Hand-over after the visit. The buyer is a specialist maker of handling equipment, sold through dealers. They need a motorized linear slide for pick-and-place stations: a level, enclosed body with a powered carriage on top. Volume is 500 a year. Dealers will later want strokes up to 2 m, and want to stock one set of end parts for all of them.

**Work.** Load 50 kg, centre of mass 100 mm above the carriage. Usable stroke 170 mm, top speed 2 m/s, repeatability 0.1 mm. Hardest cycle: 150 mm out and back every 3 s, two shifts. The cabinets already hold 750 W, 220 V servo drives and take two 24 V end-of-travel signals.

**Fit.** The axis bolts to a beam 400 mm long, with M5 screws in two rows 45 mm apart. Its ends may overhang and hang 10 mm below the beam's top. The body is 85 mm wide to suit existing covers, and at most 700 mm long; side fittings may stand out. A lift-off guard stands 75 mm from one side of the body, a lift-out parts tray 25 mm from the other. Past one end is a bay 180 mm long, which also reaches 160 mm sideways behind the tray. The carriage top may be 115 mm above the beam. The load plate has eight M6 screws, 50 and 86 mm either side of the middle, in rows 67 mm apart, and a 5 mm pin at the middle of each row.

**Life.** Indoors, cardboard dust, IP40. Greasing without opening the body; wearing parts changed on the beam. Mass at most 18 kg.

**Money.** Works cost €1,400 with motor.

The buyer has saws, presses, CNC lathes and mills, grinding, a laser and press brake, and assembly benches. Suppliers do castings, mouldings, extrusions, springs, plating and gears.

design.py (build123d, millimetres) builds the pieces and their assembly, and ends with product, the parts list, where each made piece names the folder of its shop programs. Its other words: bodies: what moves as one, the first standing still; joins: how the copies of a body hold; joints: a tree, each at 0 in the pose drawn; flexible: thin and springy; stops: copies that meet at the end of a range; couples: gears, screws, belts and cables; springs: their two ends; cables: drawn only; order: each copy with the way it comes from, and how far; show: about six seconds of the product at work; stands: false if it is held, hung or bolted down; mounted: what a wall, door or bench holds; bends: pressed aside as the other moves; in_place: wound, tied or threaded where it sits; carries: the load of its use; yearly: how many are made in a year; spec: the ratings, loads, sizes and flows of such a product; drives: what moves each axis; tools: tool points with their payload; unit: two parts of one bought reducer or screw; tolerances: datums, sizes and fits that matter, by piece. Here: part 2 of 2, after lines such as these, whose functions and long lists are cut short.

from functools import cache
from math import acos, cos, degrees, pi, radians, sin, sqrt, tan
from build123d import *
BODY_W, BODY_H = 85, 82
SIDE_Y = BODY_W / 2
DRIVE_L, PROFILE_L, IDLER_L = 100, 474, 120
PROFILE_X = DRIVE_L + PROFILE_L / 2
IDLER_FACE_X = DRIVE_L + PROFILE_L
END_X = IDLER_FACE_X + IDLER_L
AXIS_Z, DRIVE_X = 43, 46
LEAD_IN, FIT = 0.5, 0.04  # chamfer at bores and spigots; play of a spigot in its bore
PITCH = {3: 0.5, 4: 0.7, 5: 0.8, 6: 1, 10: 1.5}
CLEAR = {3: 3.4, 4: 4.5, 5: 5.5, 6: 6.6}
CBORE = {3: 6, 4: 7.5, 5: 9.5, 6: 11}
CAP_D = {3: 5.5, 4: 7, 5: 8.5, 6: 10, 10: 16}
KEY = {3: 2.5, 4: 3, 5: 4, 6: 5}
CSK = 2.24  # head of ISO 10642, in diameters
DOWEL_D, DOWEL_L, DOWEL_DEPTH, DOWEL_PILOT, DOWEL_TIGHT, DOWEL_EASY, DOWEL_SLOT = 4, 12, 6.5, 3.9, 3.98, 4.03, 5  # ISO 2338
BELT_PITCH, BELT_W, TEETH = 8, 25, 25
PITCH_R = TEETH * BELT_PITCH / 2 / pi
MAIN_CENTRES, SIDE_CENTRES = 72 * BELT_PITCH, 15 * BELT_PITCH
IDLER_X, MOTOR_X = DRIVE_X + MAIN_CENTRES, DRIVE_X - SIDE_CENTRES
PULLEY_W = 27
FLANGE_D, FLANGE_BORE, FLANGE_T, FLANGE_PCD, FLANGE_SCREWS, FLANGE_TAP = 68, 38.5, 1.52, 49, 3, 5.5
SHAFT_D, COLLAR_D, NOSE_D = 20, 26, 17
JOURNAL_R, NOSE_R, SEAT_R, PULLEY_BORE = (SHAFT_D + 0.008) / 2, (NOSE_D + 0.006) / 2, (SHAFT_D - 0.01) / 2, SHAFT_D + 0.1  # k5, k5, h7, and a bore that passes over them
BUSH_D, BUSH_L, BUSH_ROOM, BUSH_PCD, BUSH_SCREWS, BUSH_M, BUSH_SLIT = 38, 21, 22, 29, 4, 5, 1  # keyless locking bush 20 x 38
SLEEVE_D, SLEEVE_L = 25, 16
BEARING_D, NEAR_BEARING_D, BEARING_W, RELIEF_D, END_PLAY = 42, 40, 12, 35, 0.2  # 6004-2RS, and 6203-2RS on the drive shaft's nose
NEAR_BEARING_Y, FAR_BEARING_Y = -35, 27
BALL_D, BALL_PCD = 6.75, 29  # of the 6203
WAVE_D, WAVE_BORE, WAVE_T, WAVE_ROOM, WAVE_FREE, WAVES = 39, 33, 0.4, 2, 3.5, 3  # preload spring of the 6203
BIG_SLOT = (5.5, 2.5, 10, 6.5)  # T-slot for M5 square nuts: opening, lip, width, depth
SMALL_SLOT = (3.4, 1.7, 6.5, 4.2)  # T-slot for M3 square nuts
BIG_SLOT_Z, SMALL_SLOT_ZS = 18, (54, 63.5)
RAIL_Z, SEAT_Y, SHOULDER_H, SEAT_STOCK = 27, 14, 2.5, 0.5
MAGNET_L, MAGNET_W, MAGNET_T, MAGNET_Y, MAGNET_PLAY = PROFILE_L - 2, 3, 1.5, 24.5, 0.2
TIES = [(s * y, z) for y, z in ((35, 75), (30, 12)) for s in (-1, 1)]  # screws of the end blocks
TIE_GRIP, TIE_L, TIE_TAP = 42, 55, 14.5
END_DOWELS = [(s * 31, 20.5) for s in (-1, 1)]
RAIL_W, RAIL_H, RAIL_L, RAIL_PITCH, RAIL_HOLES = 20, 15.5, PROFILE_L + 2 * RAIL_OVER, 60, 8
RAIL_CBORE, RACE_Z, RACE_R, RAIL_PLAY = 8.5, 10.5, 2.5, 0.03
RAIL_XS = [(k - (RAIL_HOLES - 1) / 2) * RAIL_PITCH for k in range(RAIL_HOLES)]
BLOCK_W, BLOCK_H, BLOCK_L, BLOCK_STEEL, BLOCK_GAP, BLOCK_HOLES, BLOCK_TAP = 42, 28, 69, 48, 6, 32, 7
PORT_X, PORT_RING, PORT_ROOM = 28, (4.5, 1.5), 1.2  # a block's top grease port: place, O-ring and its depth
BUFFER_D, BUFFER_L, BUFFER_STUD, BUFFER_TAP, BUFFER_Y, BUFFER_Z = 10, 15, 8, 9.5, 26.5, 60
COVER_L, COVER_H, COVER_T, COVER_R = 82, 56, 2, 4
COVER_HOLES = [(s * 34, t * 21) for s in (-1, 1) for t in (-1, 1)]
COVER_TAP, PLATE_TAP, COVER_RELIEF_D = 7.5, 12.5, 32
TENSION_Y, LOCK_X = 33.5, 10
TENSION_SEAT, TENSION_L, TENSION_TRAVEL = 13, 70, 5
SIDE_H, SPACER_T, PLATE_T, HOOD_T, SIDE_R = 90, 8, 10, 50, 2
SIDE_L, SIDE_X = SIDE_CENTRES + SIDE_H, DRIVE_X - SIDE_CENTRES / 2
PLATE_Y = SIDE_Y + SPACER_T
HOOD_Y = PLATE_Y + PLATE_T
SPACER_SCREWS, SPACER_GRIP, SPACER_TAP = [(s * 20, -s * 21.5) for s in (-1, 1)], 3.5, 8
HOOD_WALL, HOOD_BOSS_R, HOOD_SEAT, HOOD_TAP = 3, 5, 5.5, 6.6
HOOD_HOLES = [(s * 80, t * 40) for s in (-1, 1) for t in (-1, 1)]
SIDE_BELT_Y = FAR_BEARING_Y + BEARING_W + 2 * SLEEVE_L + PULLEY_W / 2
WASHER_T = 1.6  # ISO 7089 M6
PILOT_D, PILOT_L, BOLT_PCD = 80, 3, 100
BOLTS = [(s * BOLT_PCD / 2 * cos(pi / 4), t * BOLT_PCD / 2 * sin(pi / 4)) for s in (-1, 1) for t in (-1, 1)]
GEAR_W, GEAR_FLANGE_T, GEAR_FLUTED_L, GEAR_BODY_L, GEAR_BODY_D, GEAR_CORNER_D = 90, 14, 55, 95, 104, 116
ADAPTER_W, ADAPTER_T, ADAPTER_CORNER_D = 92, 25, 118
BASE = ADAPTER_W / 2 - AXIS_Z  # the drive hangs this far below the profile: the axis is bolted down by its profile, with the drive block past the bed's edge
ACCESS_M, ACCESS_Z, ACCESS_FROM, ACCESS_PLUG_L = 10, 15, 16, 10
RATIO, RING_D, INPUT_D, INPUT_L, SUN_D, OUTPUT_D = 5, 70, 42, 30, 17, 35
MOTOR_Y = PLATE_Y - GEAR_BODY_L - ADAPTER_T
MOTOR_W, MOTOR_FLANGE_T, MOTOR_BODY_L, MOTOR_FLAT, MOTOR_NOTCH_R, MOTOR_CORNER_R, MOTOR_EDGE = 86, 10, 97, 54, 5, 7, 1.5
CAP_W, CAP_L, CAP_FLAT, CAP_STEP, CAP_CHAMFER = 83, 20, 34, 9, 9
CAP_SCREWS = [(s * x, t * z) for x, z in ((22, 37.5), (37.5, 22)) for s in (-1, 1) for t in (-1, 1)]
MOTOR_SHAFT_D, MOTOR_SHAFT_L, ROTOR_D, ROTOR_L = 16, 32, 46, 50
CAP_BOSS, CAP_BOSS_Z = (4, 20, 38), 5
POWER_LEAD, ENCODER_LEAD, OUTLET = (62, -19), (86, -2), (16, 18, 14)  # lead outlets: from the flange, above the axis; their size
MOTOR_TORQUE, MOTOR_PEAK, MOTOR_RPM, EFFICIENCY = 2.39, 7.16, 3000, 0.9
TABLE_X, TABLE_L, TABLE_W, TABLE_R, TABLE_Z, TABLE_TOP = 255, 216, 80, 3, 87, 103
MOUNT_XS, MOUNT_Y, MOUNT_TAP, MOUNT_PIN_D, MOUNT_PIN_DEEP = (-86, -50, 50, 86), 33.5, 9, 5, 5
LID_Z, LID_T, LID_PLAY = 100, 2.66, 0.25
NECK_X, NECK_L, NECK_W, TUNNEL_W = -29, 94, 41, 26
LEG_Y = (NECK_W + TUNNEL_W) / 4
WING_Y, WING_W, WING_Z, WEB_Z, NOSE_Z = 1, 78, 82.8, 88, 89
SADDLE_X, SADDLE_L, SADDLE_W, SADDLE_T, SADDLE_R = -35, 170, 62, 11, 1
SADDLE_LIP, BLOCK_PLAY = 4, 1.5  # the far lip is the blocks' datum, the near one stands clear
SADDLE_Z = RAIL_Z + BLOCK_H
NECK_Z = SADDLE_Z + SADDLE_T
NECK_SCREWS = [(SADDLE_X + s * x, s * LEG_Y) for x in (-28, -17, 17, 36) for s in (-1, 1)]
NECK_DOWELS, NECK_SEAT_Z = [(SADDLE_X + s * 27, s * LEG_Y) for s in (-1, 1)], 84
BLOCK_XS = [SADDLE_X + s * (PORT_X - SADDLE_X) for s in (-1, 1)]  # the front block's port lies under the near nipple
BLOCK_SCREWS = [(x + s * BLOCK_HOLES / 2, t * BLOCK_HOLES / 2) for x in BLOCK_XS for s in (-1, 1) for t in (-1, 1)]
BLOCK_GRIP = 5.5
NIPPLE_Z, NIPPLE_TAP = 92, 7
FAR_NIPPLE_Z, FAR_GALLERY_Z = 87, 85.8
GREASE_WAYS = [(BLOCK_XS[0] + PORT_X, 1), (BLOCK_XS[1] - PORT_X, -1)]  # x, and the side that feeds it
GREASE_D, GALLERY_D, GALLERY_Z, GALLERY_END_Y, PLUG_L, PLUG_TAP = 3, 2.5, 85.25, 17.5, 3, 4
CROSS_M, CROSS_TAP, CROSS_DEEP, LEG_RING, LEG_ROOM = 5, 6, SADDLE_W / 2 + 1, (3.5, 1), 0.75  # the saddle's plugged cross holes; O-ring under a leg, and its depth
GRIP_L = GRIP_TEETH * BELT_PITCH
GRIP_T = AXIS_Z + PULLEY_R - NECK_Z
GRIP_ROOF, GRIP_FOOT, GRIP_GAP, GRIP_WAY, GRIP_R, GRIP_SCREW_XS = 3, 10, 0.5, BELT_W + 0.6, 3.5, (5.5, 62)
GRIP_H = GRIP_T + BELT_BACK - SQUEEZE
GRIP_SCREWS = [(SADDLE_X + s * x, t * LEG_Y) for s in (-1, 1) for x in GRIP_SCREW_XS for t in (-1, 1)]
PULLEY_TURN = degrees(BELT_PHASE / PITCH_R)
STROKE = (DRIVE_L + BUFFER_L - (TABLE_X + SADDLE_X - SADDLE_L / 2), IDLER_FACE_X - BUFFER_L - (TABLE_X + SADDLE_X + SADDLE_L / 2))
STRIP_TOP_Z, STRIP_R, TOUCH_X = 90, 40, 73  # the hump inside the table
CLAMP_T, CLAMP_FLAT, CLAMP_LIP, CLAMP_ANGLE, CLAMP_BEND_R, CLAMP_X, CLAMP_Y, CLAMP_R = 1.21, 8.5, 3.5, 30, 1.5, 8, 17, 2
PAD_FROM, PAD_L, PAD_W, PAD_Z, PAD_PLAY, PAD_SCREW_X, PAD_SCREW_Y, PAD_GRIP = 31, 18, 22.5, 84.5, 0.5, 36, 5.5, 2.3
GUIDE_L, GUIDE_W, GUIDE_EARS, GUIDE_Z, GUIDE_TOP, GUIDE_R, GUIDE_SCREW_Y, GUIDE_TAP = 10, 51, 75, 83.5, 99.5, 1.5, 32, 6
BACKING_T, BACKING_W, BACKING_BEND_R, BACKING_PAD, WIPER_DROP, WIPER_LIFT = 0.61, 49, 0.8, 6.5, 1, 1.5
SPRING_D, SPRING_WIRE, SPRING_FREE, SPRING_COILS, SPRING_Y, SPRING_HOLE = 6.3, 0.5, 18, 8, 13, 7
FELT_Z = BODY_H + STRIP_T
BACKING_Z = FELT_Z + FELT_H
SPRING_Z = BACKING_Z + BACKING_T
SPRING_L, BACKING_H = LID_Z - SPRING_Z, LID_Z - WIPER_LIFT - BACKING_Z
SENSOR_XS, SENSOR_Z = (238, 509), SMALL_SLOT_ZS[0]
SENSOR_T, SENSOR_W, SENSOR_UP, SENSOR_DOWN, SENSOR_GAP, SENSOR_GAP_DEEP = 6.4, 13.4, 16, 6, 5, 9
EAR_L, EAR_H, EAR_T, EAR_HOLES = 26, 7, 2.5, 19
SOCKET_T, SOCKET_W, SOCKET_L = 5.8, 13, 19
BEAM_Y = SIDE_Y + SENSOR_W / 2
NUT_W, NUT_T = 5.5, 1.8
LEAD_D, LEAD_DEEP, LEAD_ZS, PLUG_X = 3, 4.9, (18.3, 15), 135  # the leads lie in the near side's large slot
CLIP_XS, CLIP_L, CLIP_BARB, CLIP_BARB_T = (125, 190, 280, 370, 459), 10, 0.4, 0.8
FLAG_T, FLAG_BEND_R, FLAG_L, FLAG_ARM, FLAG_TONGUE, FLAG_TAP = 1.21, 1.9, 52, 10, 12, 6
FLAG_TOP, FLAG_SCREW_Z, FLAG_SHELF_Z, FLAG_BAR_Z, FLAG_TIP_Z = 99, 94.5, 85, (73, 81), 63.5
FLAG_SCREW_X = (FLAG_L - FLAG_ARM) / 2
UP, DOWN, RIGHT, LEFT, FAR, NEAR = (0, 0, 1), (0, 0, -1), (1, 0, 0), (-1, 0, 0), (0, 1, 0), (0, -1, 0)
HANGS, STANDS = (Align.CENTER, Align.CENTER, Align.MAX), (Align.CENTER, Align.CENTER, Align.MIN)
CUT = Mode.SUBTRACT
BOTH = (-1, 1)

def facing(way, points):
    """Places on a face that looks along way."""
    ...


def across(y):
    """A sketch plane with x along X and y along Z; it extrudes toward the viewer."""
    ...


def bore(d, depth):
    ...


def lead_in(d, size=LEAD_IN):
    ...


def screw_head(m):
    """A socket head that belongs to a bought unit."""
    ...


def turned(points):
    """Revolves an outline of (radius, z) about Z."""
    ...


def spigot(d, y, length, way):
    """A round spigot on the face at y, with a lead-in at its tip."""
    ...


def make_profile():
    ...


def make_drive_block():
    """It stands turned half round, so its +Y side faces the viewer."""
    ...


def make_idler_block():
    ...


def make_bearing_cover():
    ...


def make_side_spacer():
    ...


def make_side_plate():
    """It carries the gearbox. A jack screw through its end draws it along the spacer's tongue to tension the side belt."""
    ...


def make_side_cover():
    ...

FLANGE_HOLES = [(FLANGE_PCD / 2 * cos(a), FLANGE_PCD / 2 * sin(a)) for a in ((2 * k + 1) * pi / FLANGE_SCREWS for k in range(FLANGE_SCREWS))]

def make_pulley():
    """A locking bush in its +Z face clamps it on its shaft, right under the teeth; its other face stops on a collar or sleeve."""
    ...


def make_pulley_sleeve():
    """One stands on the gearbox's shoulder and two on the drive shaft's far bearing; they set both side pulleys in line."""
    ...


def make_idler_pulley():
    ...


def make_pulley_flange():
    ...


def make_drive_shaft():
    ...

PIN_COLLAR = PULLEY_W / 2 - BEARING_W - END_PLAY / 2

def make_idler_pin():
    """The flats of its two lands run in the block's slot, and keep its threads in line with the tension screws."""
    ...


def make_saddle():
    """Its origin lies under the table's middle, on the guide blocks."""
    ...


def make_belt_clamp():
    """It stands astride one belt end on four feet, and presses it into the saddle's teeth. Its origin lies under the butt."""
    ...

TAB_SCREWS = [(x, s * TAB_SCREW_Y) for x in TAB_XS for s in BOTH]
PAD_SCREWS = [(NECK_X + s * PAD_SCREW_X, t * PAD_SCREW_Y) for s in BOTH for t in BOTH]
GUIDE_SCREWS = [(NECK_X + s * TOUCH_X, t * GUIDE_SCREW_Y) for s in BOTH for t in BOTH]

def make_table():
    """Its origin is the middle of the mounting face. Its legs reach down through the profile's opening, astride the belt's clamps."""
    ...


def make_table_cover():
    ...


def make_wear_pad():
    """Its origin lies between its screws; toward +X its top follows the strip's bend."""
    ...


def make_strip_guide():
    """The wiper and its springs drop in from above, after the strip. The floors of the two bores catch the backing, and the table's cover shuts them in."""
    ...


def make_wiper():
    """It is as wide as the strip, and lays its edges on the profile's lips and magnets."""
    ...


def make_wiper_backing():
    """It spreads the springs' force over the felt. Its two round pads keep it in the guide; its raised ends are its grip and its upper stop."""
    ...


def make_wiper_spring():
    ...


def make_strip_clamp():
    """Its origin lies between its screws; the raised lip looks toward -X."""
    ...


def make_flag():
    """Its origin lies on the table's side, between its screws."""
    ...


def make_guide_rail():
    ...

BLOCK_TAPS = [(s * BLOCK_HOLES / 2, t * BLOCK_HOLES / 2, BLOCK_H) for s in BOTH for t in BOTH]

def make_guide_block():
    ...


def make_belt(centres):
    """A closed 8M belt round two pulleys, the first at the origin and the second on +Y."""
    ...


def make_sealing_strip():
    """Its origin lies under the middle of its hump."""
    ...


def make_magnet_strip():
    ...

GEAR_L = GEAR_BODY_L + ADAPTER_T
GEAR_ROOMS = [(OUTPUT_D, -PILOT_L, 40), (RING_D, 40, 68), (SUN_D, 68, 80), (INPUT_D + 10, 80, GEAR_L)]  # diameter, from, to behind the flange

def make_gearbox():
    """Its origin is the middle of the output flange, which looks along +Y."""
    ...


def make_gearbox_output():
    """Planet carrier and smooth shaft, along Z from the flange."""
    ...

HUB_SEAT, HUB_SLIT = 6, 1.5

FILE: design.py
def make_gearbox_input():
    """Sun shaft with its slit clamp hub; its origin is on the motor's flange."""
    front, wall = GEAR_L - GEAR_ROOMS[1][1] - 7, GEAR_L - GEAR_ROOMS[3][1] - 0.1
    with BuildPart() as hub:
        with facing(FAR, [(0, wall, 0)]):
            Cylinder(INPUT_D / 2, INPUT_L, align=HANGS)
            Cylinder(SUN_D / 2 - FIT, front - wall, align=STANDS)
        with facing(NEAR, [(0, wall - INPUT_L, 0)]):
            bore(MOTOR_SHAFT_D, INPUT_L - 6)
            lead_in(MOTOR_SHAFT_D)
        with Locations((0, wall - INPUT_L, 0)):
            Box(HUB_SLIT, INPUT_L - 8, INPUT_D, align=(Align.CENTER, Align.MIN, Align.MIN), mode=CUT)
        with facing(RIGHT, [(INPUT_D / 2, ACCESS_FROM, ACCESS_Z)]):
            bore(CBORE[5], INPUT_D / 2 - HUB_SEAT)
            bore(CLEAR[5], INPUT_D / 2)
            bore(5, INPUT_D)
    return hub.part


ROTOR_FROM = 24


def make_motor():
    """Its origin is the middle of the flange, which looks along +Y."""
    def notch(flat, r):
        with Locations(*[(s * (flat + MOTOR_W) / 2, t * (flat + MOTOR_W) / 2) for s in BOTH for t in BOTH]):
            RectangleRounded(MOTOR_W, MOTOR_W, r, mode=CUT)

    head = screw_head(3)
    with BuildPart() as motor:
        with BuildSketch(across(0)):
            RectangleRounded(MOTOR_W, MOTOR_W, MOTOR_CORNER_R)
            with Locations(*BOLTS):
                Circle(CLEAR[6] / 2, mode=CUT)
        extrude(amount=MOTOR_FLANGE_T)
        with BuildSketch(across(-MOTOR_FLANGE_T)) as body:
            Rectangle(MOTOR_W, MOTOR_W)
            notch(MOTOR_FLAT, MOTOR_NOTCH_R)
            chamfer([v for v in body.vertices() if max(abs(v.X), abs(v.Y)) > MOTOR_W / 2 - 1], MOTOR_EDGE)
        extrude(amount=MOTOR_BODY_L - MOTOR_FLANGE_T)
        with BuildSketch(across(-MOTOR_BODY_L)) as cap:
            Rectangle(CAP_W - 2 * CAP_STEP, CAP_W - 2 * CAP_STEP)
            chamfer(cap.vertices(), CAP_CHAMFER)
            Rectangle(CAP_W, CAP_FLAT)
            Rectangle(CAP_FLAT, CAP_W)
            notch(MOTOR_FLAT, MOTOR_NOTCH_R)
        extrude(amount=CAP_L)
        with facing(NEAR, [(x, -MOTOR_BODY_L, z) for x, z in CAP_SCREWS]):
            add(head)
        spigot(PILOT_D - FIT, 0, PILOT_L, FAR)
        with Locations((-CAP_W / 2, -MOTOR_BODY_L - CAP_L, CAP_BOSS_Z)):
            Box(*CAP_BOSS, align=(Align.MAX, Align.MIN, Align.CENTER))
        with Locations(*[(-MOTOR_W / 2, -y, z) for y, z in (POWER_LEAD, ENCODER_LEAD)]):
            Box(*OUTLET, align=(Align.MAX, Align.CENTER, Align.CENTER))
        with facing(FAR, [(0, PILOT_L, 0)]):
            bore(MOTOR_SHAFT_D + 2 * FIT, MOTOR_BODY_L + PILOT_L)
        with facing(FAR, [(0, 0.1 - ROTOR_FROM, 0)]):
            bore(ROTOR_D + 1, ROTOR_L + 0.2)
    return motor.part


def make_motor_rotor():
    with BuildPart() as rotor:
        with facing(FAR, [(0, MOTOR_SHAFT_L, 0)]):
            Cylinder(MOTOR_SHAFT_D / 2, MOTOR_SHAFT_L + MOTOR_BODY_L - 2, align=HANGS)
        with facing(FAR, [(0, -ROTOR_FROM, 0)]):
            Cylinder(ROTOR_D / 2, ROTOR_L, align=HANGS)
    return rotor.part


LAMP_D, LAMP_Y = 2.5, 5


def make_sensor():
    """Its origin lies on the profile's side, between its screws."""
    with BuildPart() as sensor:
        with BuildSketch(across(0)):
            SlotOverall(EAR_L, EAR_H)
            with Locations(*[(s * EAR_HOLES / 2, 0) for s in BOTH]):
                Circle(CLEAR[3] / 2, mode=CUT)
        extrude(amount=EAR_T)
        with Locations((0, -SENSOR_W / 2, SENSOR_UP)):
            Box(SENSOR_T, SENSOR_W, SENSOR_UP + SENSOR_DOWN, align=HANGS)
            Box(SENSOR_T, SENSOR_GAP, SENSOR_GAP_DEEP, align=HANGS, mode=CUT)
    return sensor.part


def make_sensor_lamp():
    with BuildPart() as lamp:
        Cylinder(LAMP_D / 2, 0.4, align=STANDS)
    return lamp.part


def make_sensor_connector():
    with BuildPart() as plug:
        Box(SOCKET_T, SOCKET_W, SOCKET_L, align=HANGS)
        chamfer(plug.edges().filter_by(Axis.X).group_by(Axis.Z)[0], 3)
    return plug.part


def make_lead_plug(d, length, flat):
    """A keyed round plug along +Z from its cable's end."""
    with BuildPart() as plug:
        turned([(0, 0), (0.3 * d, 0), (0.42 * d, 0.3 * length), (0.42 * d, 0.7 * length), (d / 2, 0.7 * length), (d / 2, length), (0, length)])
        with Locations((0, 0, length)):
            bore(0.7 * d, 0.2 * length)
            with Locations((0.35 * d, 0, 0)):
                Box(flat, flat, 0.2 * length, align=HANGS)
    return plug.part


def make_lead_clip():
    """A rubber plug that shuts the slot's mouth over the leads. Its origin lies on the profile's near side."""
    opening, lip = BIG_SLOT[:2]
    half = [(0, opening / 2), (lip, opening / 2), (lip, opening / 2 + CLIP_BARB), (lip + CLIP_BARB_T, opening / 2 - CLIP_BARB)]
    with BuildPart() as clip:
        with BuildSketch(Plane.YZ):
            Polygon(*((y, -z) for y, z in half), *half[::-1], align=None)
        extrude(amount=CLIP_L / 2, both=True)
    return clip.part


def make_locking_bush():
    """Its four screws draw two slit cones together, which grip the shaft and the pulley's bore. Its origin lies in the pulley's face."""
    head = screw_head(BUSH_M)
    with BuildPart() as bush:
        Cylinder(BUSH_D / 2, BUSH_L, align=HANGS)
        bore(2 * SEAT_R, BUSH_L)
        Box(BUSH_D, BUSH_SLIT, BUSH_L, align=(Align.MIN, Align.CENTER, Align.MAX), mode=CUT)
        with PolarLocations(BUSH_PCD / 2, BUSH_SCREWS, 180 / BUSH_SCREWS):
            add(head)
    return bush.part


def make_wave_spring():
    """As fitted, along Z from its seat."""
    def edge(d):
        turns = [k * pi / 4 / WAVES for k in range(8 * WAVES)]
        return Edge.make_spline([(d / 2 * cos(a), d / 2 * sin(a), (WAVE_ROOM - WAVE_T) * (1 + cos(WAVES * a)) / 2) for a in turns], periodic=True)

    with BuildPart() as spring:
        add(Solid.extrude(Face.make_surface_from_curves(edge(WAVE_BORE), edge(WAVE_D)), (0, 0, WAVE_T)))
    return spring.part


def make_buffer():
    with BuildPart() as buffer:
        Cylinder(BUFFER_D / 2, BUFFER_L, align=STANDS)
        fillet(buffer.edges().sort_by(Axis.Z)[-1], 1.5)
        Cylinder(2, BUFFER_STUD, align=HANGS)
    return buffer.part


NIPPLE_H = 9.5
NIPPLE_STUD, NIPPLE_BORE = 5.5, 2


def make_grease_nipple():
    with BuildPart() as nipple:
        with BuildSketch():
            RegularPolygon(3.5, 6, major_radius=False)
        extrude(amount=3)
        turned([(0, -NIPPLE_STUD), (3, -NIPPLE_STUD), (3, 3), (2.3, 5), (3.25, 6.5), (3.25, 7.5), (2, NIPPLE_H), (0, NIPPLE_H)])
        with Locations((0, 0, NIPPLE_H)):
            bore(NIPPLE_BORE, NIPPLE_H + NIPPLE_STUD)
    return nipple.part


# ---- Standard parts

def make_ring(outside, inside, width):
    with BuildPart() as ring:
        Cylinder(outside / 2, width, align=STANDS)
        Cylinder(inside / 2, width, align=STANDS, mode=CUT)
    return ring.part


def make_near_bearing_ring(outside, inside, ball, mode):
    with BuildPart() as ring:
        Cylinder(outside / 2, BEARING_W, align=STANDS)
        Cylinder(inside / 2, BEARING_W, align=STANDS, mode=CUT)
        with Locations((0, 0, BEARING_W / 2)):
            Torus(BALL_PCD / 2, ball / 2, mode=mode)
    return ring.part


def make_dowel(length):
    with BuildPart() as dowel:
        Cylinder(DOWEL_D / 2, length, align=STANDS)
        chamfer(dowel.edges().filter_by(GeomType.CIRCLE), 0.4)
    return dowel.part


def make_slot_nut(m, width, thickness):
    with BuildPart() as nut:
        Box(width, width, thickness, align=STANDS)
        Cylinder(m / 2, thickness, align=STANDS, mode=CUT)
    return nut.part


def make_o_ring(inside, cord):
    with BuildPart() as ring:
        Torus((inside + cord) / 2, cord / 2)
    return ring.part


@cache
def make_screw(standard, m, length):
    r, tip = m / 2, 0.6 * min(PITCH[m], 1)
    head, key, socket = {
        "ISO4762": ([(r, 0), (CAP_D[m] / 2, 0), (CAP_D[m] / 2, 0.9 * m), (CAP_D[m] / 2 - 0.1 * m, m)], KEY, 0.55 * m),
        "ISO7380": ([(r, 0), (0.95 * m, 0), (0.95 * m, 0.08 * m), (0.87 * m, 0.22 * m), (0.66 * m, 0.42 * m), (0.42 * m, 0.55 * m)], {3: 2, 4: 2.5, 5: 3}, 0.35 * m),
        "ISO10642": ([(r, r - CSK * r), (CSK * r, 0)], {3: 2, 4: 2.5}, 0.44 * m),
        "ISO4026": ([(r, 0)], {3: 1.5, 5: 2.5, 10: 5}, 0.4 * m)}[standard]
    top = head[-1][1]
    with BuildPart() as screw:
        turned([(0, -length), (r - tip, -length), (r, tip - length), *head, (0, top)])
        with BuildSketch(Plane.XY.offset(top)):
            RegularPolygon(key[m] / 2, 6, major_radius=False)
        extrude(amount=-socket, mode=CUT)
    return screw.part


SCREWS = {"Rail screw": ("ISO4762", 5, 16), "Block screw": ("ISO4762", 5, 12), "Tie screw": ("ISO4762", 5, TIE_L), "Hub screw": ("ISO4762", 5, 16),
          "Tension screw": ("ISO4762", 6, TENSION_L), "Lock screw": ("ISO4026", 3, 4), "Jack screw": ("ISO4762", 5, 25), "Access plug": ("ISO4026", ACCESS_M, ACCESS_PLUG_L),
          "Bearing cover screw": ("ISO7380", 4, 8), "Spacer screw": ("ISO4762", 4, 10), "Plate screw": ("ISO4762", 6, 30), "Gearbox screw": ("ISO4762", 6, 20),
          "Motor screw": ("ISO4762", 6, 20), "Side cover screw": ("ISO4762", 4, 50), "Flange screw": ("ISO7380", 3, 6), "Table screw": ("ISO4762", 4, 25),
          "Belt clamp screw": ("ISO7380", 4, 20), "Pad screw": ("ISO7380", 3, 6), "Grease plug": ("ISO4026", 3, PLUG_L), "Saddle plug": ("ISO4026", CROSS_M, CROSS_M),
          "Guide screw": ("ISO10642", 3, 8), "Table cover screw": ("ISO10642", 3, 8), "Strip screw": ("ISO7380", 3, 6), "Flag screw": ("ISO7380", 3, 6),
          "Sensor screw": ("ISO7380", 3, 6)}
# Screws that turn, ride on the carriage with a short grip, clamp acetal or shut a grease way go in with thread lock.
LOCKED = ("Flange screw", "Lock screw", "Belt clamp screw", "Pad screw", "Guide screw", "Table cover screw", "Flag screw", "Grease plug", "Saddle plug")


# ---- Places in the product

def point(x, y, z):
    return [x, y, z + BASE]


def at(x, y, z, way=UP):
    return Location(Plane(point(x, y, z), x_dir=UP if way[0] else RIGHT, z_dir=way))


def on_table(x, y, z, way=UP):
    return at(TABLE_X + x, y, z, way)


def on_axis(x, y, turn=0):
    """A turned piece's Z along +Y, its X on top or turned from there toward +X."""
    return Location(Plane(point(x, y, AXIS_Z), x_dir=UP, z_dir=FAR)) * Rot(0, 0, turn)


def screws(name, places):
    return [place * make_screw(*SCREWS[name]) for place in places]


HALF_TURN = Rot(0, 0, 180)
BLOCK_FACES = ((DRIVE_L, 1), (IDLER_FACE_X, -1))  # x, and the way toward the profile
FLANGED = [on_axis(x, y, PULLEY_TURN) for x, y in ((DRIVE_X, 0), (IDLER_X, 0), (MOTOR_X, SIDE_BELT_Y))]
BUSHED = [FLANGED[0] * Rot(180, 0, 0), on_axis(DRIVE_X, SIDE_BELT_Y, PULLEY_TURN), FLANGED[2]]
SLEEVES = [on_axis(x, SIDE_BELT_Y - PULLEY_W / 2 - k * SLEEVE_L) for x, k in ((DRIVE_X, 2), (DRIVE_X, 1), (MOTOR_X, 1))]
BEARINGS = [on_axis(DRIVE_X, FAR_BEARING_Y), on_axis(IDLER_X, -PIN_COLLAR - BEARING_W), on_axis(IDLER_X, PIN_COLLAR)]
NIPPLES = [(x, s, z) for (x, s), z in zip(GREASE_WAYS, (FAR_NIPPLE_Z, NIPPLE_Z))]
POWER_PLUG, ENCODER_PLUG, SENSOR_PLUG = (21, 55, 3), (15, 45, 2), (12, 45, 1.5)  # M17, M12 and M8
POWER_END = (MOTOR_X - SIDE_H / 2 - 13, -40, POWER_PLUG[0] / 2 - BASE)
ENCODER_END = (POWER_END[0] - 20, -35, ENCODER_PLUG[0] / 2 - BASE)
SENSOR_ENDS = [(PLUG_X, SIDE_Y + k * (SENSOR_PLUG[0] + 3), SENSOR_PLUG[0] / 2 - BASE) for k in (2, 1)]

if __name__ == "__main__":
    pulley, flange, bush, dowel, guide_block = make_pulley(), make_pulley_flange(), make_locking_bush(), make_dowel(DOWEL_L), make_guide_block()
    inner_ring, outer_ring, washer = make_ring(27, SHAFT_D, BEARING_W), make_ring(BEARING_D, 27.6, BEARING_W), make_ring(12, 6.4, WASHER_T)
    pad, guide, wiper, spring, strip_clamp = make_wear_pad(), make_strip_guide(), make_wiper(), make_wiper_spring(), make_strip_clamp()
    sensor, lamp, connector, nut = make_sensor(), make_sensor_lamp(), make_sensor_connector(), make_slot_nut(3, NUT_W, NUT_T)
    buffer, magnet, sensor_plug = make_buffer(), make_magnet_strip(), make_lead_plug(*SENSOR_PLUG)
    backing, port_ring, leg_ring, clip = make_wiper_backing(), make_o_ring(*PORT_RING), make_o_ring(*LEG_RING), make_lead_clip()
    sleeve, belt_clamp, nipple = make_pulley_sleeve(), make_belt_clamp(), make_grease_nipple()
    assembly = Compound(children=[
        at(PROFILE_X, 0, 0) * make_profile(),  # Profile-1
        at(DRIVE_L, 0, 0) * HALF_TURN * make_drive_block(),  # Drive block-1
        at(IDLER_FACE_X, 0, 0) * make_idler_block(),  # Idler block-1
        *screws("Tie screw", [at(x - s * TIE_GRIP, y, z, (-s, 0, 0)) for x, s in BLOCK_FACES for y, z in TIES]),  # Tie screw
        *[at(x - s * (DOWEL_L - DOWEL_DEPTH), y, z, (s, 0, 0)) * dowel for x, s in BLOCK_FACES for y, z in END_DOWELS],  # End dowel
        *[at(x, t * BUFFER_Y, BUFFER_Z, (s, 0, 0)) * buffer for x, s in BLOCK_FACES for t in BOTH],  # Buffer
        at(PROFILE_X, 0, RAIL_Z) * make_guide_rail(),  # Guide rail-1
        *screws("Rail screw", [at(PROFILE_X + x, 0, RAIL_Z + RAIL_H - RAIL_CBORE) for x in RAIL_XS]),  # Rail screw
        *[at(PROFILE_X, s * MAGNET_Y, BODY_H) * magnet for s in BOTH],  # Magnet strip
        on_table(NECK_X, 0, BODY_H) * make_sealing_strip(),  # Sealing strip-1
        *[at(x - s * CLAMP_X, 0, FELT_Z) * Rot(0, 0, 90 + 90 * s) * strip_clamp for x, s in BLOCK_FACES],  # Strip clamp
        *screws("Strip screw", [at(x - s * CLAMP_X, t * CLAMP_Y, FELT_Z + CLAMP_T) for x, s in BLOCK_FACES for t in BOTH]),  # Strip screw

        on_axis(DRIVE_X, 0) * make_drive_shaft(),  # Drive shaft-1
        on_axis(IDLER_X, 0) * make_idler_pin(),  # Idler pin-1
        *[place * pulley for place in BUSHED],  # Pulley
        FLANGED[1] * make_idler_pulley(),  # Idler pulley-1
        *[place * Pos(0, 0, PULLEY_W / 2) * bush for place in BUSHED],  # Locking bush
        *[place * sleeve for place in SLEEVES],  # Pulley sleeve
        *[place * Pos(0, 0, s * (PULLEY_W + FLANGE_T) / 2) * flange for place in FLANGED for s in BOTH],  # Pulley flange
        *screws("Flange screw", [place * Pos(x, y, s * (PULLEY_W / 2 + FLANGE_T)) * Rot(90 - 90 * s, 0, 0) for place in FLANGED for s in BOTH for x, y in FLANGE_HOLES]),  # Flange screw
        *[place * inner_ring for place in BEARINGS],  # Bearing inner ring
        *[place * outer_ring for place in BEARINGS],  # Bearing outer ring
        on_axis(DRIVE_X, NEAR_BEARING_Y) * make_near_bearing_ring(24.4, NOSE_D, BALL_D + FIT, CUT),  # Near bearing inner ring-1
        on_axis(DRIVE_X, NEAR_BEARING_Y) * make_near_bearing_ring(NEAR_BEARING_D, 25, BALL_D, Mode.ADD),  # Near bearing outer ring-1
        on_axis(DRIVE_X, NEAR_BEARING_Y - WAVE_ROOM) * make_wave_spring(),  # Wave spring-1
        on_axis(DRIVE_X, 0) * make_belt(MAIN_CENTRES),  # Main belt-1
        *screws("Tension screw", [at(END_X - TENSION_SEAT, s * TENSION_Y, AXIS_Z, RIGHT) for s in BOTH]),  # Tension screw
        *screws("Lock screw", [at(END_X - LOCK_X, s * (TENSION_Y + CAP_D[6] / 2 + SCREWS["Lock screw"][2]), AXIS_Z, (0, s, 0)) for s in BOTH]),  # Lock screw
        at(DRIVE_X, -SIDE_Y, AXIS_Z) * make_bearing_cover(),  # Bearing cover-1
        *screws("Bearing cover screw", [at(DRIVE_X + x, -SIDE_Y - COVER_T, AXIS_Z + z, NEAR) for x, z in COVER_HOLES]),  # Bearing cover screw

        at(DRIVE_X, SIDE_Y, AXIS_Z) * make_side_spacer(),  # Side spacer-1
        *screws("Spacer screw", [at(DRIVE_X + x, SIDE_Y + SPACER_GRIP, AXIS_Z + z, FAR) for x, z in SPACER_SCREWS]),  # Spacer screw
        at(SIDE_X, PLATE_Y, AXIS_Z) * make_side_plate(),  # Side plate-1
        *[at(DRIVE_X + x, HOOD_Y, AXIS_Z + z, FAR) * washer for x, z in COVER_HOLES],  # Plate washer
        *screws("Plate screw", [at(DRIVE_X + x, HOOD_Y + WASHER_T, AXIS_Z + z, FAR) for x, z in COVER_HOLES]),  # Plate screw
        *screws("Jack screw", [at(SIDE_X + SIDE_L / 2, PLATE_Y + PLATE_T / 2, AXIS_Z, RIGHT)]),  # Jack screw
        on_axis(MOTOR_X, SIDE_BELT_Y) * make_belt(SIDE_CENTRES),  # Side belt-1
        at(SIDE_X, HOOD_Y, AXIS_Z) * make_side_cover(),  # Side cover-1
        *screws("Side cover screw", [at(SIDE_X + x, HOOD_Y + HOOD_T - HOOD_SEAT, AXIS_Z + z, FAR) for x, z in HOOD_HOLES]),  # Side cover screw
        at(MOTOR_X, PLATE_Y, AXIS_Z) * make_gearbox(),  # Gearbox-1
        on_axis(MOTOR_X, PLATE_Y) * make_gearbox_output(),  # Gearbox output-1
        at(MOTOR_X, MOTOR_Y, AXIS_Z) * make_gearbox_input(),  # Gearbox input-1
        *screws("Hub screw", [at(MOTOR_X + HUB_SEAT, MOTOR_Y + ACCESS_FROM, AXIS_Z + ACCESS_Z, RIGHT)]),  # Hub screw
        *screws("Access plug", [at(MOTOR_X + ADAPTER_W / 2, MOTOR_Y + ACCESS_FROM, AXIS_Z + ACCESS_Z, RIGHT)]),  # Access plug
        *screws("Gearbox screw", [at(MOTOR_X + x, HOOD_Y, AXIS_Z + z, FAR) for x, z in BOLTS]),  # Gearbox screw
        at(MOTOR_X, MOTOR_Y, AXIS_Z) * make_motor(),  # Motor-1
        at(MOTOR_X, MOTOR_Y, AXIS_Z) * make_motor_rotor(),  # Motor rotor-1
        *screws("Motor screw", [at(MOTOR_X + x, MOTOR_Y - MOTOR_FLANGE_T, AXIS_Z + z, NEAR) for x, z in BOLTS]),  # Motor screw
        at(*POWER_END, FAR) * make_lead_plug(*POWER_PLUG),  # Power plug-1
        at(*ENCODER_END, FAR) * make_lead_plug(*ENCODER_PLUG),  # Encoder plug-1

        *[on_table(x, 0, RAIL_Z) * guide_block for x in BLOCK_XS],  # Guide block
        *[on_table(x, 0, SADDLE_Z - PORT_ROOM / 2) * port_ring for x, _ in GREASE_WAYS],  # Port O-ring
        *[on_table(x, s * LEG_Y, NECK_Z - LEG_ROOM / 2) * leg_ring for x, s in GREASE_WAYS],  # Leg O-ring
        on_table(0, 0, SADDLE_Z) * make_saddle(),  # Saddle-1
        *screws("Block screw", [on_table(x, y, SADDLE_Z + BLOCK_GRIP) for x, y in BLOCK_SCREWS]),  # Block screw
        *screws("Saddle plug", [on_table(x, s * SADDLE_W / 2, SADDLE_Z + SADDLE_T / 2, (0, s, 0)) for x, s in GREASE_WAYS]),  # Saddle plug
        *[on_table(SADDLE_X, 0, NECK_Z) * Rot(0, 0, 90 - 90 * s) * belt_clamp for s in BOTH],  # Belt clamp
        *screws("Belt clamp screw", [on_table(x, y, NECK_Z + GRIP_H + GRIP_ROOF) for x, y in GRIP_SCREWS]),  # Belt clamp screw
        *[on_table(x, y, NECK_Z - DOWEL_DEPTH) * dowel for x, y in NECK_DOWELS],  # Table dowel
        on_table(0, 0, TABLE_TOP) * make_table(),  # Table-1
        *screws("Table screw", [on_table(x, y, NECK_SEAT_Z) for x, y in NECK_SCREWS]),  # Table screw
        *[on_table(NECK_X + s * PAD_SCREW_X, 0, PAD_Z) * Rot(0, 0, 90 - 90 * s) * pad for s in BOTH],  # Wear pad
        *screws("Pad screw", [on_table(x, y, PAD_Z + PAD_GRIP) for x, y in PAD_SCREWS]),  # Pad screw
        *[on_table(NECK_X + s * TOUCH_X, 0, GUIDE_Z) * guide for s in BOTH],  # Strip guide
        *screws("Guide screw", [on_table(x, y, GUIDE_Z, DOWN) for x, y in GUIDE_SCREWS]),  # Guide screw
        *[on_table(NECK_X + s * TOUCH_X, 0, FELT_Z) * wiper for s in BOTH],  # Wiper
        *[on_table(NECK_X + s * TOUCH_X, 0, BACKING_Z) * backing for s in BOTH],  # Wiper backing
        *[on_table(NECK_X + s * TOUCH_X, t * SPRING_Y, SPRING_Z) * spring for s in BOTH for t in BOTH],  # Wiper spring
        on_table(0, 0, LID_Z) * make_table_cover(),  # Table cover-1
        *screws("Table cover screw", [on_table(x, y, LID_Z + LID_T) for x, y in TAB_SCREWS]),  # Table cover screw
        *[on_table(x, s * TABLE_W / 2, z, (0, s, 0)) * nipple for x, s, z in NIPPLES],  # Grease nipple
        *screws("Grease plug", [on_table(0, -MOUNT_Y, TABLE_TOP - MOUNT_PIN_DEEP), on_table(0, WING_Y - WING_W / 2, GALLERY_Z, NEAR)]),  # Grease plug
        on_table(0, -TABLE_W / 2, FLAG_SCREW_Z) * make_flag(),  # Flag-1
        *screws("Flag screw", [on_table(s * FLAG_SCREW_X, -TABLE_W / 2 - FLAG_T, FLAG_SCREW_Z, NEAR) for s in BOTH]),  # Flag screw

        *[at(x, -SIDE_Y, SENSOR_Z) * sensor for x in SENSOR_XS],  # Limit sensor
        *[at(x + SENSOR_T / 2, -SIDE_Y - LAMP_Y, SENSOR_Z, RIGHT) * lamp for x in SENSOR_XS],  # Sensor lamp
        *[at(x, -BEAM_Y, SENSOR_Z - SENSOR_DOWN) * connector for x in SENSOR_XS],  # Sensor connector
        *[at(x + s * EAR_HOLES / 2, SMALL_SLOT[1] - SIDE_Y, SENSOR_Z, FAR) * nut for x in SENSOR_XS for s in BOTH],  # Slot nut
        *screws("Sensor screw", [at(x + s * EAR_HOLES / 2, -SIDE_Y - EAR_T, SENSOR_Z, NEAR) for x in SENSOR_XS for s in BOTH]),  # Sensor screw
        *[at(x, -SIDE_Y, BIG_SLOT_Z) * clip for x in CLIP_XS],  # Lead clip
        *[at(*end, RIGHT) * sensor_plug for end in SENSOR_ENDS],  # Sensor plug
    ])


def copies(name, first, last=None):
    """copies("Pin", 3) is Pin-1 to Pin-3; copies("Pin", 3, 4) is Pin-3 and Pin-4."""
    return [f"{name}-{k}" for k in (range(first, last + 1) if last else range(1, first + 1))]

def made(name, material, finish, **more):
    return {name: {"folder": name.lower().replace(" ", "_"), "material": material, "finish": finish, **more}}


def thread(m, start, end, male=False):
    return {"male": male, "d": m, "pitch": PITCH[m], "from": start, "to": end}


def put(names, way=None, travel=40):
    return {"put": [names] if isinstance(names, str) else names, **({"from": way, "travel": travel} if way else {})}


def bearing(k):
    return [f"Bearing inner ring-{k}", f"Bearing outer ring-{k}"]


def flange_steps(k):
    way = NEAR if k % 2 else FAR
    return [put(f"Pulley flange-{k}", way), put(copies("Flange screw", FLANGE_SCREWS * (k - 1) + 1, FLANGE_SCREWS * k), way)]


def flange_set(k):
    return [*copies("Pulley flange", 2 * k - 1, 2 * k), *copies("Flange screw", 2 * FLANGE_SCREWS * (k - 1) + 1, 2 * FLANGE_SCREWS * k)]


def hinge(name, x, y):
    return {"name": name, "type": "hinge", "on": "frame", "moves": name, "at": point(x, y, AXIS_Z), "axis": FAR}


def lead(d, *stations):
    return {"d": d, "finish": "black rubber", "through": [["frame", point(*p), way] for p, way in stations]}


def motor_lead(d, outlet, run, end):
    """Straight out of its outlet for so far, then down to its plug."""
    x, y, z = MOTOR_X - (MOTOR_W + OUTLET[0]) / 2, MOTOR_Y - outlet[0] + OUTLET[1] / 2, AXIS_Z + outlet[1]
    return lead(d, ((x, y, z), FAR), ((x, y + run, z), FAR), (end, FAR))


def sensor_lead(k):
    """Down from its sensor and along the large slot, out at the nut entry, and under the drive block to its plug. It is laid in from outside, with both plugs on."""
    x, z, end, r = SENSOR_XS[k], LEAD_ZS[k], SENSOR_ENDS[k], 3.2 * LEAD_D
    top, y, under = SENSOR_Z - SENSOR_DOWN - SOCKET_L, LEAD_DEEP - SIDE_Y, LEAD_D / 2 - BASE
    out_x, out_z = DRIVE_L - r + 1 + k * (LEAD_D + 0.3), z + LEAD_D / 2
    loop = (out_z - under) / 2
    return lead(LEAD_D, ((x, -BEAM_Y, top), DOWN), ((x - r, -BEAM_Y, top - r), LEFT), ((x - 4 * r, y, BIG_SLOT_Z), LEFT), ((x - 5 * r, y, z), LEFT), ((out_x + 2 * r, y, z), LEFT),
                ((out_x + r, y, (z + out_z) / 2), LEFT), ((out_x, y - r, out_z), NEAR), ((out_x, y - r - loop, under + loop), DOWN), ((out_x, y - r, under), FAR),
                ((out_x, SIDE_Y - r, under), FAR), (end, RIGHT))


ALUMINIUM, SILVER = "aluminium 6061-T6", "anodised aluminium"
GEARBOX = "planetary gearbox, 90 frame, ratio 5:1, 100 N m, 8 arcmin, smooth 20 mm shaft"
MOTOR = "AC servo motor, 86 frame, 220 V 750 W, 2.39 N m, 3000 rpm, with 17-bit absolute encoder"
SENSOR = "slot-type optical limit sensor EE-SX672, 24 V 35 mA, with lamp and connector"
THRUST = RATIO * EFFICIENCY * 1000 / PITCH_R  # N at the table for each N m of the motor
PAYLOAD = 50
WIPERS = {k: TABLE_X + NECK_X + s * TOUCH_X for k, s in enumerate(BOTH, 1)}

product = {
    "name": "Belt-driven linear axis, 85 wide, with folded-back servo drive",
    "yearly": 500,
    "pieces": {
        **made("Profile", "aluminium 6063-T6", SILVER),
        **{k: v for name in ("Drive block", "Idler block", "Bearing cover", "Side spacer", "Side plate", "Side cover", "Pulley", "Idler pulley", "Saddle", "Belt clamp", "Table")
           for k, v in made(name, ALUMINIUM, SILVER).items()},
        **made("Table cover", "aluminium 5052-H32", SILVER),
        **made("Drive shaft", "steel C45", "blackened steel"),
        **made("Idler pin", "steel C45", "blackened steel"),
        **made("Pulley sleeve", "free-cutting steel 11SMnPb30", "blackened steel"),
        **made("Pulley flange", "steel DC01", "zinc steel"),
        **made("Flag", "structural steel S355", "zinc steel"),
        **made("Strip clamp", "stainless steel 304", "stainless steel"),
        **made("Wear pad", "acetal (POM)", "white plastic"),
        **made("Strip guide", "acetal (POM)", "white plastic"),
        **made("Wiper", "felt", "grey felt"),
        **made("Wiper backing", "stainless steel 304", "stainless steel"),
        **made("Wiper spring", "stainless steel 304", "stainless steel"),
        "Motor": {"bought": MOTOR, "finish": "#242424 paint", "material": "aluminium", "grams": 1850},
        "Motor rotor": {"bought": MOTOR, "finish": "steel", "material": "steel", "grams": 650},
        "Gearbox": {"bought": GEARBOX, "finish": SILVER, "material": "aluminium", "grams": 1800,
                    "threads": [*(thread(6, [x, start, z], [x, end, z]) for start, end in ((0, -GEAR_FLANGE_T), (-GEAR_L, PLATE_TAP - GEAR_L)) for x, z in BOLTS),
                                thread(ACCESS_M, *([x, ACCESS_FROM - GEAR_L, ACCESS_Z] for x in (ADAPTER_W / 2, ADAPTER_W / 2 - 2 * ACCESS_PLUG_L)))]},
        "Gearbox output": {"bought": GEARBOX, "finish": "steel", "material": "steel", "grams": 750},
        "Gearbox input": {"bought": GEARBOX, "finish": "steel", "material": "steel", "grams": 250,
                          "threads": [thread(5, [-HUB_SLIT / 2, ACCESS_FROM, ACCESS_Z], [-sqrt(INPUT_D ** 2 / 4 - ACCESS_Z ** 2), ACCESS_FROM, ACCESS_Z])]},
        "Guide rail": {"bought": f"profile rail EGR20, size 20, {RAIL_L} long, hardened and ground, ends chamfered", "finish": "steel", "material": "bearing steel", "grams": 1010},
        "Guide block": {"bought": "ball carriage block EGH20CA for profile rail size 20, light preload", "finish": "steel", "material": "bearing steel", "grams": 240,
                        "threads": [thread(5, [x, y, z], [x, y, z - BLOCK_TAP]) for x, y, z in BLOCK_TAPS]},
        "Main belt": {"bought": "toothed belt HTD 8M, 8 mm pitch, 25 wide, polyurethane with steel cords, cut to 169 teeth", "finish": "white rubber", "material": "TPU", "grams": 220},
        "Side belt": {"bought": "toothed belt HTD 440-8M, 8 mm pitch, 25 wide, endless, glass cords", "finish": "black rubber", "material": "rubber CR", "grams": 60},
        "Sealing strip": {"bought": "magnetic stainless sealing strip 50 x 0.15, hardened and tempered, cut to length and punched", "finish": "stainless steel", "material": "stainless steel 420", "grams": 30, "flexible": True},
        "Magnet strip": {"bought": "bonded ferrite magnetic strip 3 x 1.5, cut to length", "finish": "black plastic", "material": "ferrite", "grams": 8},
        "Buffer": {"bought": "polyurethane buffer 10 x 15, 90 Shore A, with M4 stud", "finish": "black rubber", "material": "TPU", "grams": 3,
                   "threads": [thread(4, [0, 0, 0], [0, 0, -BUFFER_STUD], True)]},
        "Grease nipple": {"bought": "grease nipple DIN 71412 A M6", "finish": "zinc steel", "material": "steel", "grams": 3,
                          "threads": [thread(6, [0, 0, 0], [0, 0, -NIPPLE_STUD], True)]},
        "Limit sensor": {"bought": SENSOR, "finish": "black plastic", "material": "PBT", "grams": 3},
        "Sensor lamp": {"bought": SENSOR, "finish": "red plastic", "material": "PC", "grams": 0.003},
        "Sensor connector": {"bought": SENSOR, "finish": "black plastic", "material": "PBT", "grams": 2},
        "Sensor plug": {"bought": "M8 plug, 4 poles, keyed, with screw terminals and cable gland, 30 V 3 A", "finish": "black plastic", "material": "PA6", "grams": 8},
        "Power plug": {"bought": "M17 motor power plug, 3 poles and earth, keyed, 630 V 20 A", "finish": "black plastic", "material": "PA6", "grams": 45},
        "Encoder plug": {"bought": "M12 encoder plug, 8 poles, keyed, shielded, 30 V 2 A", "finish": "black plastic", "material": "PA6", "grams": 25},
        "Slot nut": {"bought": "square nut DIN 562 M3", "finish": "zinc steel", "material": "steel", "grams": 0.4, "threads": [thread(3, [0, 0, 0], [0, 0, NUT_T])]},
        "Lead clip": {"bought": f"push-in rubber cable retainer for a 5.5 T-slot, {CLIP_L} long", "finish": "black rubber", "material": "rubber EPDM", "grams": 0.2},
        "Port O-ring": {"bought": "ORING {}x{}".format(*PORT_RING), "material": "rubber NBR"},
        "Leg O-ring": {"bought": "ORING {}x{}".format(*LEG_RING), "material": "rubber NBR"},
        "Locking bush": {"bought": f"keyless locking bush {SHAFT_D} x {BUSH_D} x {BUSH_L}, self-centring, {BUSH_SCREWS} x M{BUSH_M}, 150 N m", "finish": "steel", "material": "steel", "grams": 140},
        "Wave spring": {"bought": f"wave spring washer for bearing 6203, {WAVE_D} x {WAVE_BORE} x {WAVE_T}, free height {WAVE_FREE}, 100 N at {WAVE_ROOM}", "finish": "blackened steel",
                        "material": "spring steel", "grams": 1.1, "flexible": True},
        "Bearing inner ring": {"bought": "BEARING 6004"},
        "Bearing outer ring": {"bought": "BEARING 6004"},
        "Near bearing inner ring": {"bought": "BEARING 6203"},
        "Near bearing outer ring": {"bought": "BEARING 6203"},
        "Plate washer": {"bought": "ISO7089 M6"},
        "End dowel": {"bought": f"ISO2338 {DOWEL_D}x{DOWEL_L}"},
        "Table dowel": {"bought": f"ISO2338 {DOWEL_D}x{DOWEL_L}"},
        **{name: {"bought": f"{standard} M{m}x{length}", "finish": "blackened steel" if name == "Motor screw" else "zinc steel",
                  **({"locked": "medium-strength thread lock"} if name in LOCKED else {})} for name, (standard, m, length) in SCREWS.items()},
    },
    "bodies": {
        "frame": ["Profile-1"],
        "carriage": ["Table-1", "Saddle-1", "Table cover-1", "Flag-1",
                     *(c for name, n in {"Guide block": 2, "Block screw": 8, "Belt clamp": 2, "Belt clamp screw": 8, "Table dowel": 2, "Table screw": 8, "Wear pad": 2, "Pad screw": 4,
                                         "Strip guide": 2, "Guide screw": 4, "Wiper spring": 4, "Table cover screw": 6, "Flag screw": 2, "Grease nipple": 2, "Grease plug": 2,
                                         "Saddle plug": 2, "Port O-ring": 2, "Leg O-ring": 2}.items() for c in copies(name, n))],
        **{f"wiper {k}": [f"Wiper-{k}", f"Wiper backing-{k}"] for k in WIPERS},
        "drive shaft": ["Drive shaft-1", *copies("Pulley", 2), *copies("Locking bush", 2), *copies("Pulley sleeve", 2), *flange_set(1), "Bearing inner ring-1", "Near bearing inner ring-1"],
        "idler": ["Idler pulley-1", *flange_set(2), *copies("Bearing outer ring", 2, 3)],
        "gearbox output": ["Gearbox output-1", "Pulley-3", "Locking bush-3", "Pulley sleeve-3", *flange_set(3)],
        "rotor": ["Motor rotor-1", "Gearbox input-1", "Hub screw-1"],
    },
    "joins": [
        *([f"Magnet strip-{k}", "Profile-1", "glue"] for k in (1, 2)),
        *([dowel, "Profile-1", "press"] for dowel in copies("End dowel", 4)),
        *([dowel, "Saddle-1", "press"] for dowel in copies("Table dowel", 2)),
        *([clip, "Profile-1", "snap"] for clip in copies("Lead clip", len(CLIP_XS))),
        *([ring, "Drive shaft-1", "press"] for ring in ("Bearing inner ring-1", "Near bearing inner ring-1")),
        *([ring, "Idler pulley-1", "press"] for ring in copies("Bearing outer ring", 2, 3)),
        *([f"Locking bush-{k}", held, "clamp"] for k, shaft in enumerate(("Drive shaft-1", "Drive shaft-1", "Gearbox output-1"), 1) for held in (shaft, f"Pulley-{k}")),
        *([f"Wiper-{k}", f"Wiper backing-{k}", "glue"] for k in WIPERS),
        ["Gearbox input-1", "Motor rotor-1", "clamp"],
    ],
    "joints": [
        {"name": "stroke", "type": "slide", "on": "frame", "moves": "carriage", "at": point(TABLE_X, 0, RAIL_Z + RACE_Z), "axis": RIGHT, "range": STROKE},
        hinge("drive shaft", DRIVE_X, 0), hinge("idler", IDLER_X, 0), hinge("gearbox output", MOTOR_X, PLATE_Y), hinge("rotor", MOTOR_X, MOTOR_Y),
        *({"name": f"wiper {k}", "type": "slide", "on": "carriage", "moves": f"wiper {k}", "at": point(x, 0, SPRING_Z), "axis": UP, "range": [-WIPER_DROP, WIPER_LIFT]} for k, x in WIPERS.items()),
    ],
    # The drive knows the table's place from its absolute encoder, and its software limits always leave it the way to brake in.
    # Until they are taught it runs at 400 mm/s at most, from which it stops in the 5 mm or more between a limit sensor and the buffers.
    # The buffers stop a stalled drive or a run at that speed; they give 9 mm with the blocks on the rail and nothing else in the way.
    "stops": [{"joint": "stroke", "at": STROKE[0], "between": ["Saddle-1", "Buffer-1"]}, {"joint": "stroke", "at": STROKE[1], "between": ["Saddle-1", "Buffer-3"]},
              *({"joint": f"wiper {k}", "at": lift, "between": pair} for k in WIPERS
                for lift, pair in ((-WIPER_DROP, [f"Wiper backing-{k}", f"Strip guide-{k}"]), (WIPER_LIFT, [f"Wiper backing-{k}", "Table cover-1"])))],
    "springs": [{"copy": f"Wiper spring-{2 * k - 1 + j}", "from": ["carriage", point(x, t * SPRING_Y, SPRING_Z + SPRING_L)], "to": [f"wiper {k}", point(x, t * SPRING_Y, SPRING_Z)]}
                for k, x in WIPERS.items() for j, t in enumerate(BOTH)],
    "couples": [
        {"follows": "drive shaft", "drive": "stroke", "ratio": 360 / (TEETH * BELT_PITCH), "between": ["Pulley-1", "Saddle-1"], "belt": "Main belt-1"},
        {"follows": "idler", "drive": "drive shaft", "between": ["Idler pulley-1", "Pulley-1"], "belt": "Main belt-1"},
        {"follows": "gearbox output", "drive": "drive shaft", "between": ["Pulley-3", "Pulley-2"], "belt": "Side belt-1"},
        {"follows": "rotor", "drive": "gearbox output", "ratio": RATIO, "between": ["Gearbox input-1", "Gearbox output-1"], "unit": True},
    ],
    "drives": [{"joint": "stroke", "by": ["Motor-1", "Motor rotor-1"], "rated": round(MOTOR_TORQUE * THRUST), "peak": round(MOTOR_PEAK * THRUST),
                "speed": MOTOR_RPM / RATIO / 60 * TEETH * BELT_PITCH, "brake": False}],
    "tools": [{"on": "Table-1", "at": point(TABLE_X, 0, TABLE_TOP), "payload_kg": PAYLOAD}],
    "bends": [["Sealing strip-1", c] for c in ("Table-1", *copies("Table screw", 8), *copies("Wear pad", 2), *copies("Pad screw", 4), *copies("Strip guide", 2), *copies("Wiper", 2), *copies("Wiper backing", 2))],
    # Supply, from a cabinet that is left out:
    #   220 V three-phase from a 750 W servo drive, 5.1 A rated and 15.3 A peak: motor windings and earth, by the 4 x 0.75 power lead and its M17 plug
    #   5 V 0.2 A from the drive's encoder port: absolute encoder, by the shielded lead and its M12 plug
    #   24 V 0.1 A from the control supply: two limit sensors, to the drive's two limit inputs (open when tripped), each by its lead and M8 plug
    #   A 10 A breaker and the drive's electronic overload guard the motor; a 0.5 A fuse guards the 24 V. The power lead's fourth core earths the motor's case.
    #   The cabinet's stop button and both limits give a category 1 stop: the drive brakes at peak torque into its resistor (0.12 s from top speed with
    #   the rated load), and the safety relay opens safe-torque-off 0.2 s later. On a trip or loss of mains the drive's dynamic brake shorts the windings.
    #   The axis lies level and needs no holding brake.
    "cables": [motor_lead(7, POWER_LEAD, 5, POWER_END), motor_lead(6, ENCODER_LEAD, 25, ENCODER_END), sensor_lead(0), sensor_lead(1)],
    "order": [
        put("Profile-1"), put(copies("Magnet strip", 2), UP), put(copies("Slot nut", 4), RIGHT, PROFILE_L),
        put("Guide rail-1", UP, BODY_H), put(copies("Rail screw", RAIL_HOLES), UP, BODY_H),
        # The rail lines the blocks up, one at a time; the saddle is then held with its datum lip against both, and screwed down through the profile's opening
        put("Guide block-2", LEFT, PROFILE_L), put("Guide block-1", LEFT, PROFILE_L), put(copies("Port O-ring", 2), UP),
        {"group": "saddle", "steps": [put("Saddle-1"), put(copies("Table dowel", 2), UP), put("Saddle plug-1", FAR), put("Saddle plug-2", NEAR)]},
        {"put": ["@saddle"], "path": [[0, 0.5, 1], [-PROFILE_L, 0, 0]]}, put(copies("Block screw", 8), UP, 50),
        put(copies("End dowel", 2), LEFT), put(copies("End dowel", 3, 4), RIGHT),
        # The open belt is pushed straight through the return hollow, and its ends are laid back round the pulleys in the open, before the blocks go over them.
        # A new belt is spliced to the old one at the clamps and drawn in by it, with both blocks in place.
        {"put": ["Main belt-1"], "in_place": "threaded"},
        {"group": "drive pulley", "steps": [put("Pulley-1"), *flange_steps(1)]}, put("@drive pulley", NEAR, 60), *flange_steps(2),
        {"group": "drive end", "steps": [put("Drive block-1"), put(copies("Buffer", 2), RIGHT)]},
        put("@drive end", LEFT, DRIVE_L + 20), put(copies("Tie screw", 4), LEFT, DRIVE_L + 20),
        {"group": "shaft", "steps": [put("Drive shaft-1"), put(bearing(1), FAR, 80)]},
        put("@shaft", FAR, 90), put("Side spacer-1", FAR, 70), put(copies("Spacer screw", 2), FAR),
        # The bush goes in, and is tightened, through the near bearing's bore
        put("Locking bush-1", NEAR, 60), put(["Near bearing inner ring-1", "Near bearing outer ring-1"], NEAR), put("Wave spring-1", NEAR),
        put("Bearing cover-1", NEAR), put(copies("Bearing cover screw", 4), NEAR),
        {"group": "idler", "steps": [put("Idler pulley-1"), put(bearing(2), NEAR), put("Idler pin-1", FAR, 70), put(bearing(3), FAR, 50), *flange_steps(3)]},
        put("@idler", NEAR, 90), *flange_steps(4),
        {"group": "idler end", "steps": [put("Idler block-1"), put(copies("Buffer", 3, 4), LEFT)]},
        put("@idler end", RIGHT, IDLER_L + 20), put(copies("Tie screw", 5, 8), RIGHT, IDLER_L + 20),
        # Each belt end is clamped in plain view; the belt is then tensioned to 900 N a strand and tracked, before the table goes on
        *(step for k in (1, 2) for step in (put(f"Belt clamp-{k}", UP), put(copies("Belt clamp screw", 4 * k - 3, 4 * k), UP))),
        put(copies("Tension screw", 2), RIGHT, 90), put("Lock screw-1", NEAR), put("Lock screw-2", FAR),
        {"group": "table", "steps": [put("Table-1"), put(copies("Strip guide", 2), DOWN), put(copies("Guide screw", 4), DOWN), put(copies("Wear pad", 2), UP), put(copies("Pad screw", 4), UP),
                                     put("Grease plug-1", UP), put(["Grease plug-2", "Grease nipple-2"], NEAR), put("Grease nipple-1", FAR)]},
        put(copies("Leg O-ring", 2), UP), put("@table", UP), put(copies("Table screw", 8), UP, 50),
        # The strip passes freely under the empty guides; it is clamped at the drive end, drawn snug, and clamped at the idler end
        {"put": ["Sealing strip-1"], "in_place": "threaded"},
        *(step for k in (1, 2) for step in (put(f"Strip clamp-{k}", UP), put(copies("Strip screw", 2 * k - 1, 2 * k), UP))),
        *({"group": f"wiper {k}", "steps": [put(f"Wiper backing-{k}"), put(f"Wiper-{k}", DOWN)]} for k in WIPERS),
        put([f"@wiper {k}" for k in WIPERS], UP), put(copies("Wiper spring", 4), UP), put("Table cover-1", UP), put(copies("Table cover screw", 6), UP),
        {"group": "gearbox pulley", "steps": [put("Pulley-3"), *flange_steps(5)]},
        {"group": "geared motor", "steps": [put(["Gearbox-1", "Gearbox output-1", "Gearbox input-1"]), put(["Motor-1", "Motor rotor-1"], NEAR), put(copies("Motor screw", 4), NEAR),
                                            put("Hub screw-1", RIGHT, 60), put("Access plug-1", RIGHT), put("Side plate-1", FAR, 60), put(copies("Gearbox screw", 4), FAR)]},
        # Two screws hold the plate snug while the jack screw draws the side belt to 500 N a strand; then all four are tightened
        put("@geared motor", FAR, 60), put(copies("Plate washer", 4), FAR), put(["Plate screw-2", "Plate screw-3"], FAR),
        put(["Pulley sleeve-1", "Pulley sleeve-3"], FAR, 70), put("Pulley sleeve-2", FAR, 50), put("Pulley-2", FAR), put("@gearbox pulley", FAR), put(copies("Locking bush", 2, 3), FAR),
        put("Side belt-1", FAR), *flange_steps(6), put("Jack screw-1", RIGHT), put(["Plate screw-1", "Plate screw-4"], FAR, 70),
        put("Side cover-1", FAR, 60), put(copies("Side cover screw", 4), FAR, 60),
        *(step for k in (1, 2) for step in (put([f"Limit sensor-{k}", f"Sensor lamp-{k}", f"Sensor connector-{k}"], NEAR), put(copies("Sensor screw", 2 * k - 1, 2 * k), NEAR))),
        put("Flag-1", NEAR), put(copies("Flag screw", 2), NEAR),
        put(["Power plug-1", "Encoder plug-1", *copies("Sensor plug", 2)], UP), put(copies("Lead clip", len(CLIP_XS)), NEAR),
    ],
    "show": [{"move": {"stroke": 244}, "seconds": 1.5}, {"move": {"stroke": 90}, "seconds": 1}, {"move": {"stroke": -10}, "seconds": 1},
             {"move": {"stroke": 244}, "seconds": 1.2}, {"move": {"stroke": 0}, "seconds": 1.3}],
    "carries": [{"on": ["Table-1"], "newtons": 10 * PAYLOAD}],
    "tolerances": {
        "Drive block": {"general": "ISO 2768-mK", "datums": [[0, 0, 2], [DRIVE_L / 2, 0, 0]],
                        "features": [{"at": [DRIVE_L - DRIVE_X, s * FAR_BEARING_Y, AXIS_Z], "d": d, "size": "H7", "position": 0.05, "ra": 0.8} for s, d in zip(BOTH, (BEARING_D, NEAR_BEARING_D))]},
        "Side plate": {"general": "ISO 2768-mK", "datums": [[0, 0, 0]],
                       "features": [{"at": [-SIDE_CENTRES / 2, PLATE_T / 2, 0], "d": PILOT_D, "size": "H7", "ra": 1.6}]},
        "Pulley": {"general": "ISO 2768-mK", "datums": [[0, BUSH_D / 2 + 2, PULLEY_W / 2]], "features": [{"at": [0, 0, PULLEY_W / 4], "d": BUSH_D, "size": "H8", "ra": 1.6}]},
        "Saddle": {"general": "ISO 2768-fK", "datums": [[SADDLE_X, 0, 0], [SADDLE_X, BLOCK_W / 2, -SADDLE_LIP / 2]],
                   "features": [{"at": [SADDLE_X, SADDLE_W / 2 - 5, SADDLE_T], "place": 0.05}, {"at": [SADDLE_X, 0, SADDLE_T + GRIP_T], "place": 0.05}]},
        "Belt clamp": {"general": "ISO 2768-mK", "datums": [[GRIP_SCREW_XS[0] + 4, LEG_Y, 0]], "features": [{"at": [GRIP_L / 2, 0, GRIP_H], "place": 0.05}]},
    },
    "stands": False,
    "mounted": ["Profile-1"],
    "spec": {"size": [END_X - MOTOR_X + ADAPTER_W / 2, None, TABLE_TOP + BASE],
             "grams": 16500,
             "volts": 220, "watts": 750,
             "ip": 40,  # an estimate for an axis that is shut by a strip and wipers
             "flows": [{"of": "grease", "in": point(TABLE_X + x, s * (TABLE_W / 2 + NIPPLE_H - 1), z), "out": point(TABLE_X + x, 0, SADDLE_Z - 2 * PORT_ROOM), "bore": NIPPLE_BORE}
                       for x, s, z in NIPPLES]},
}
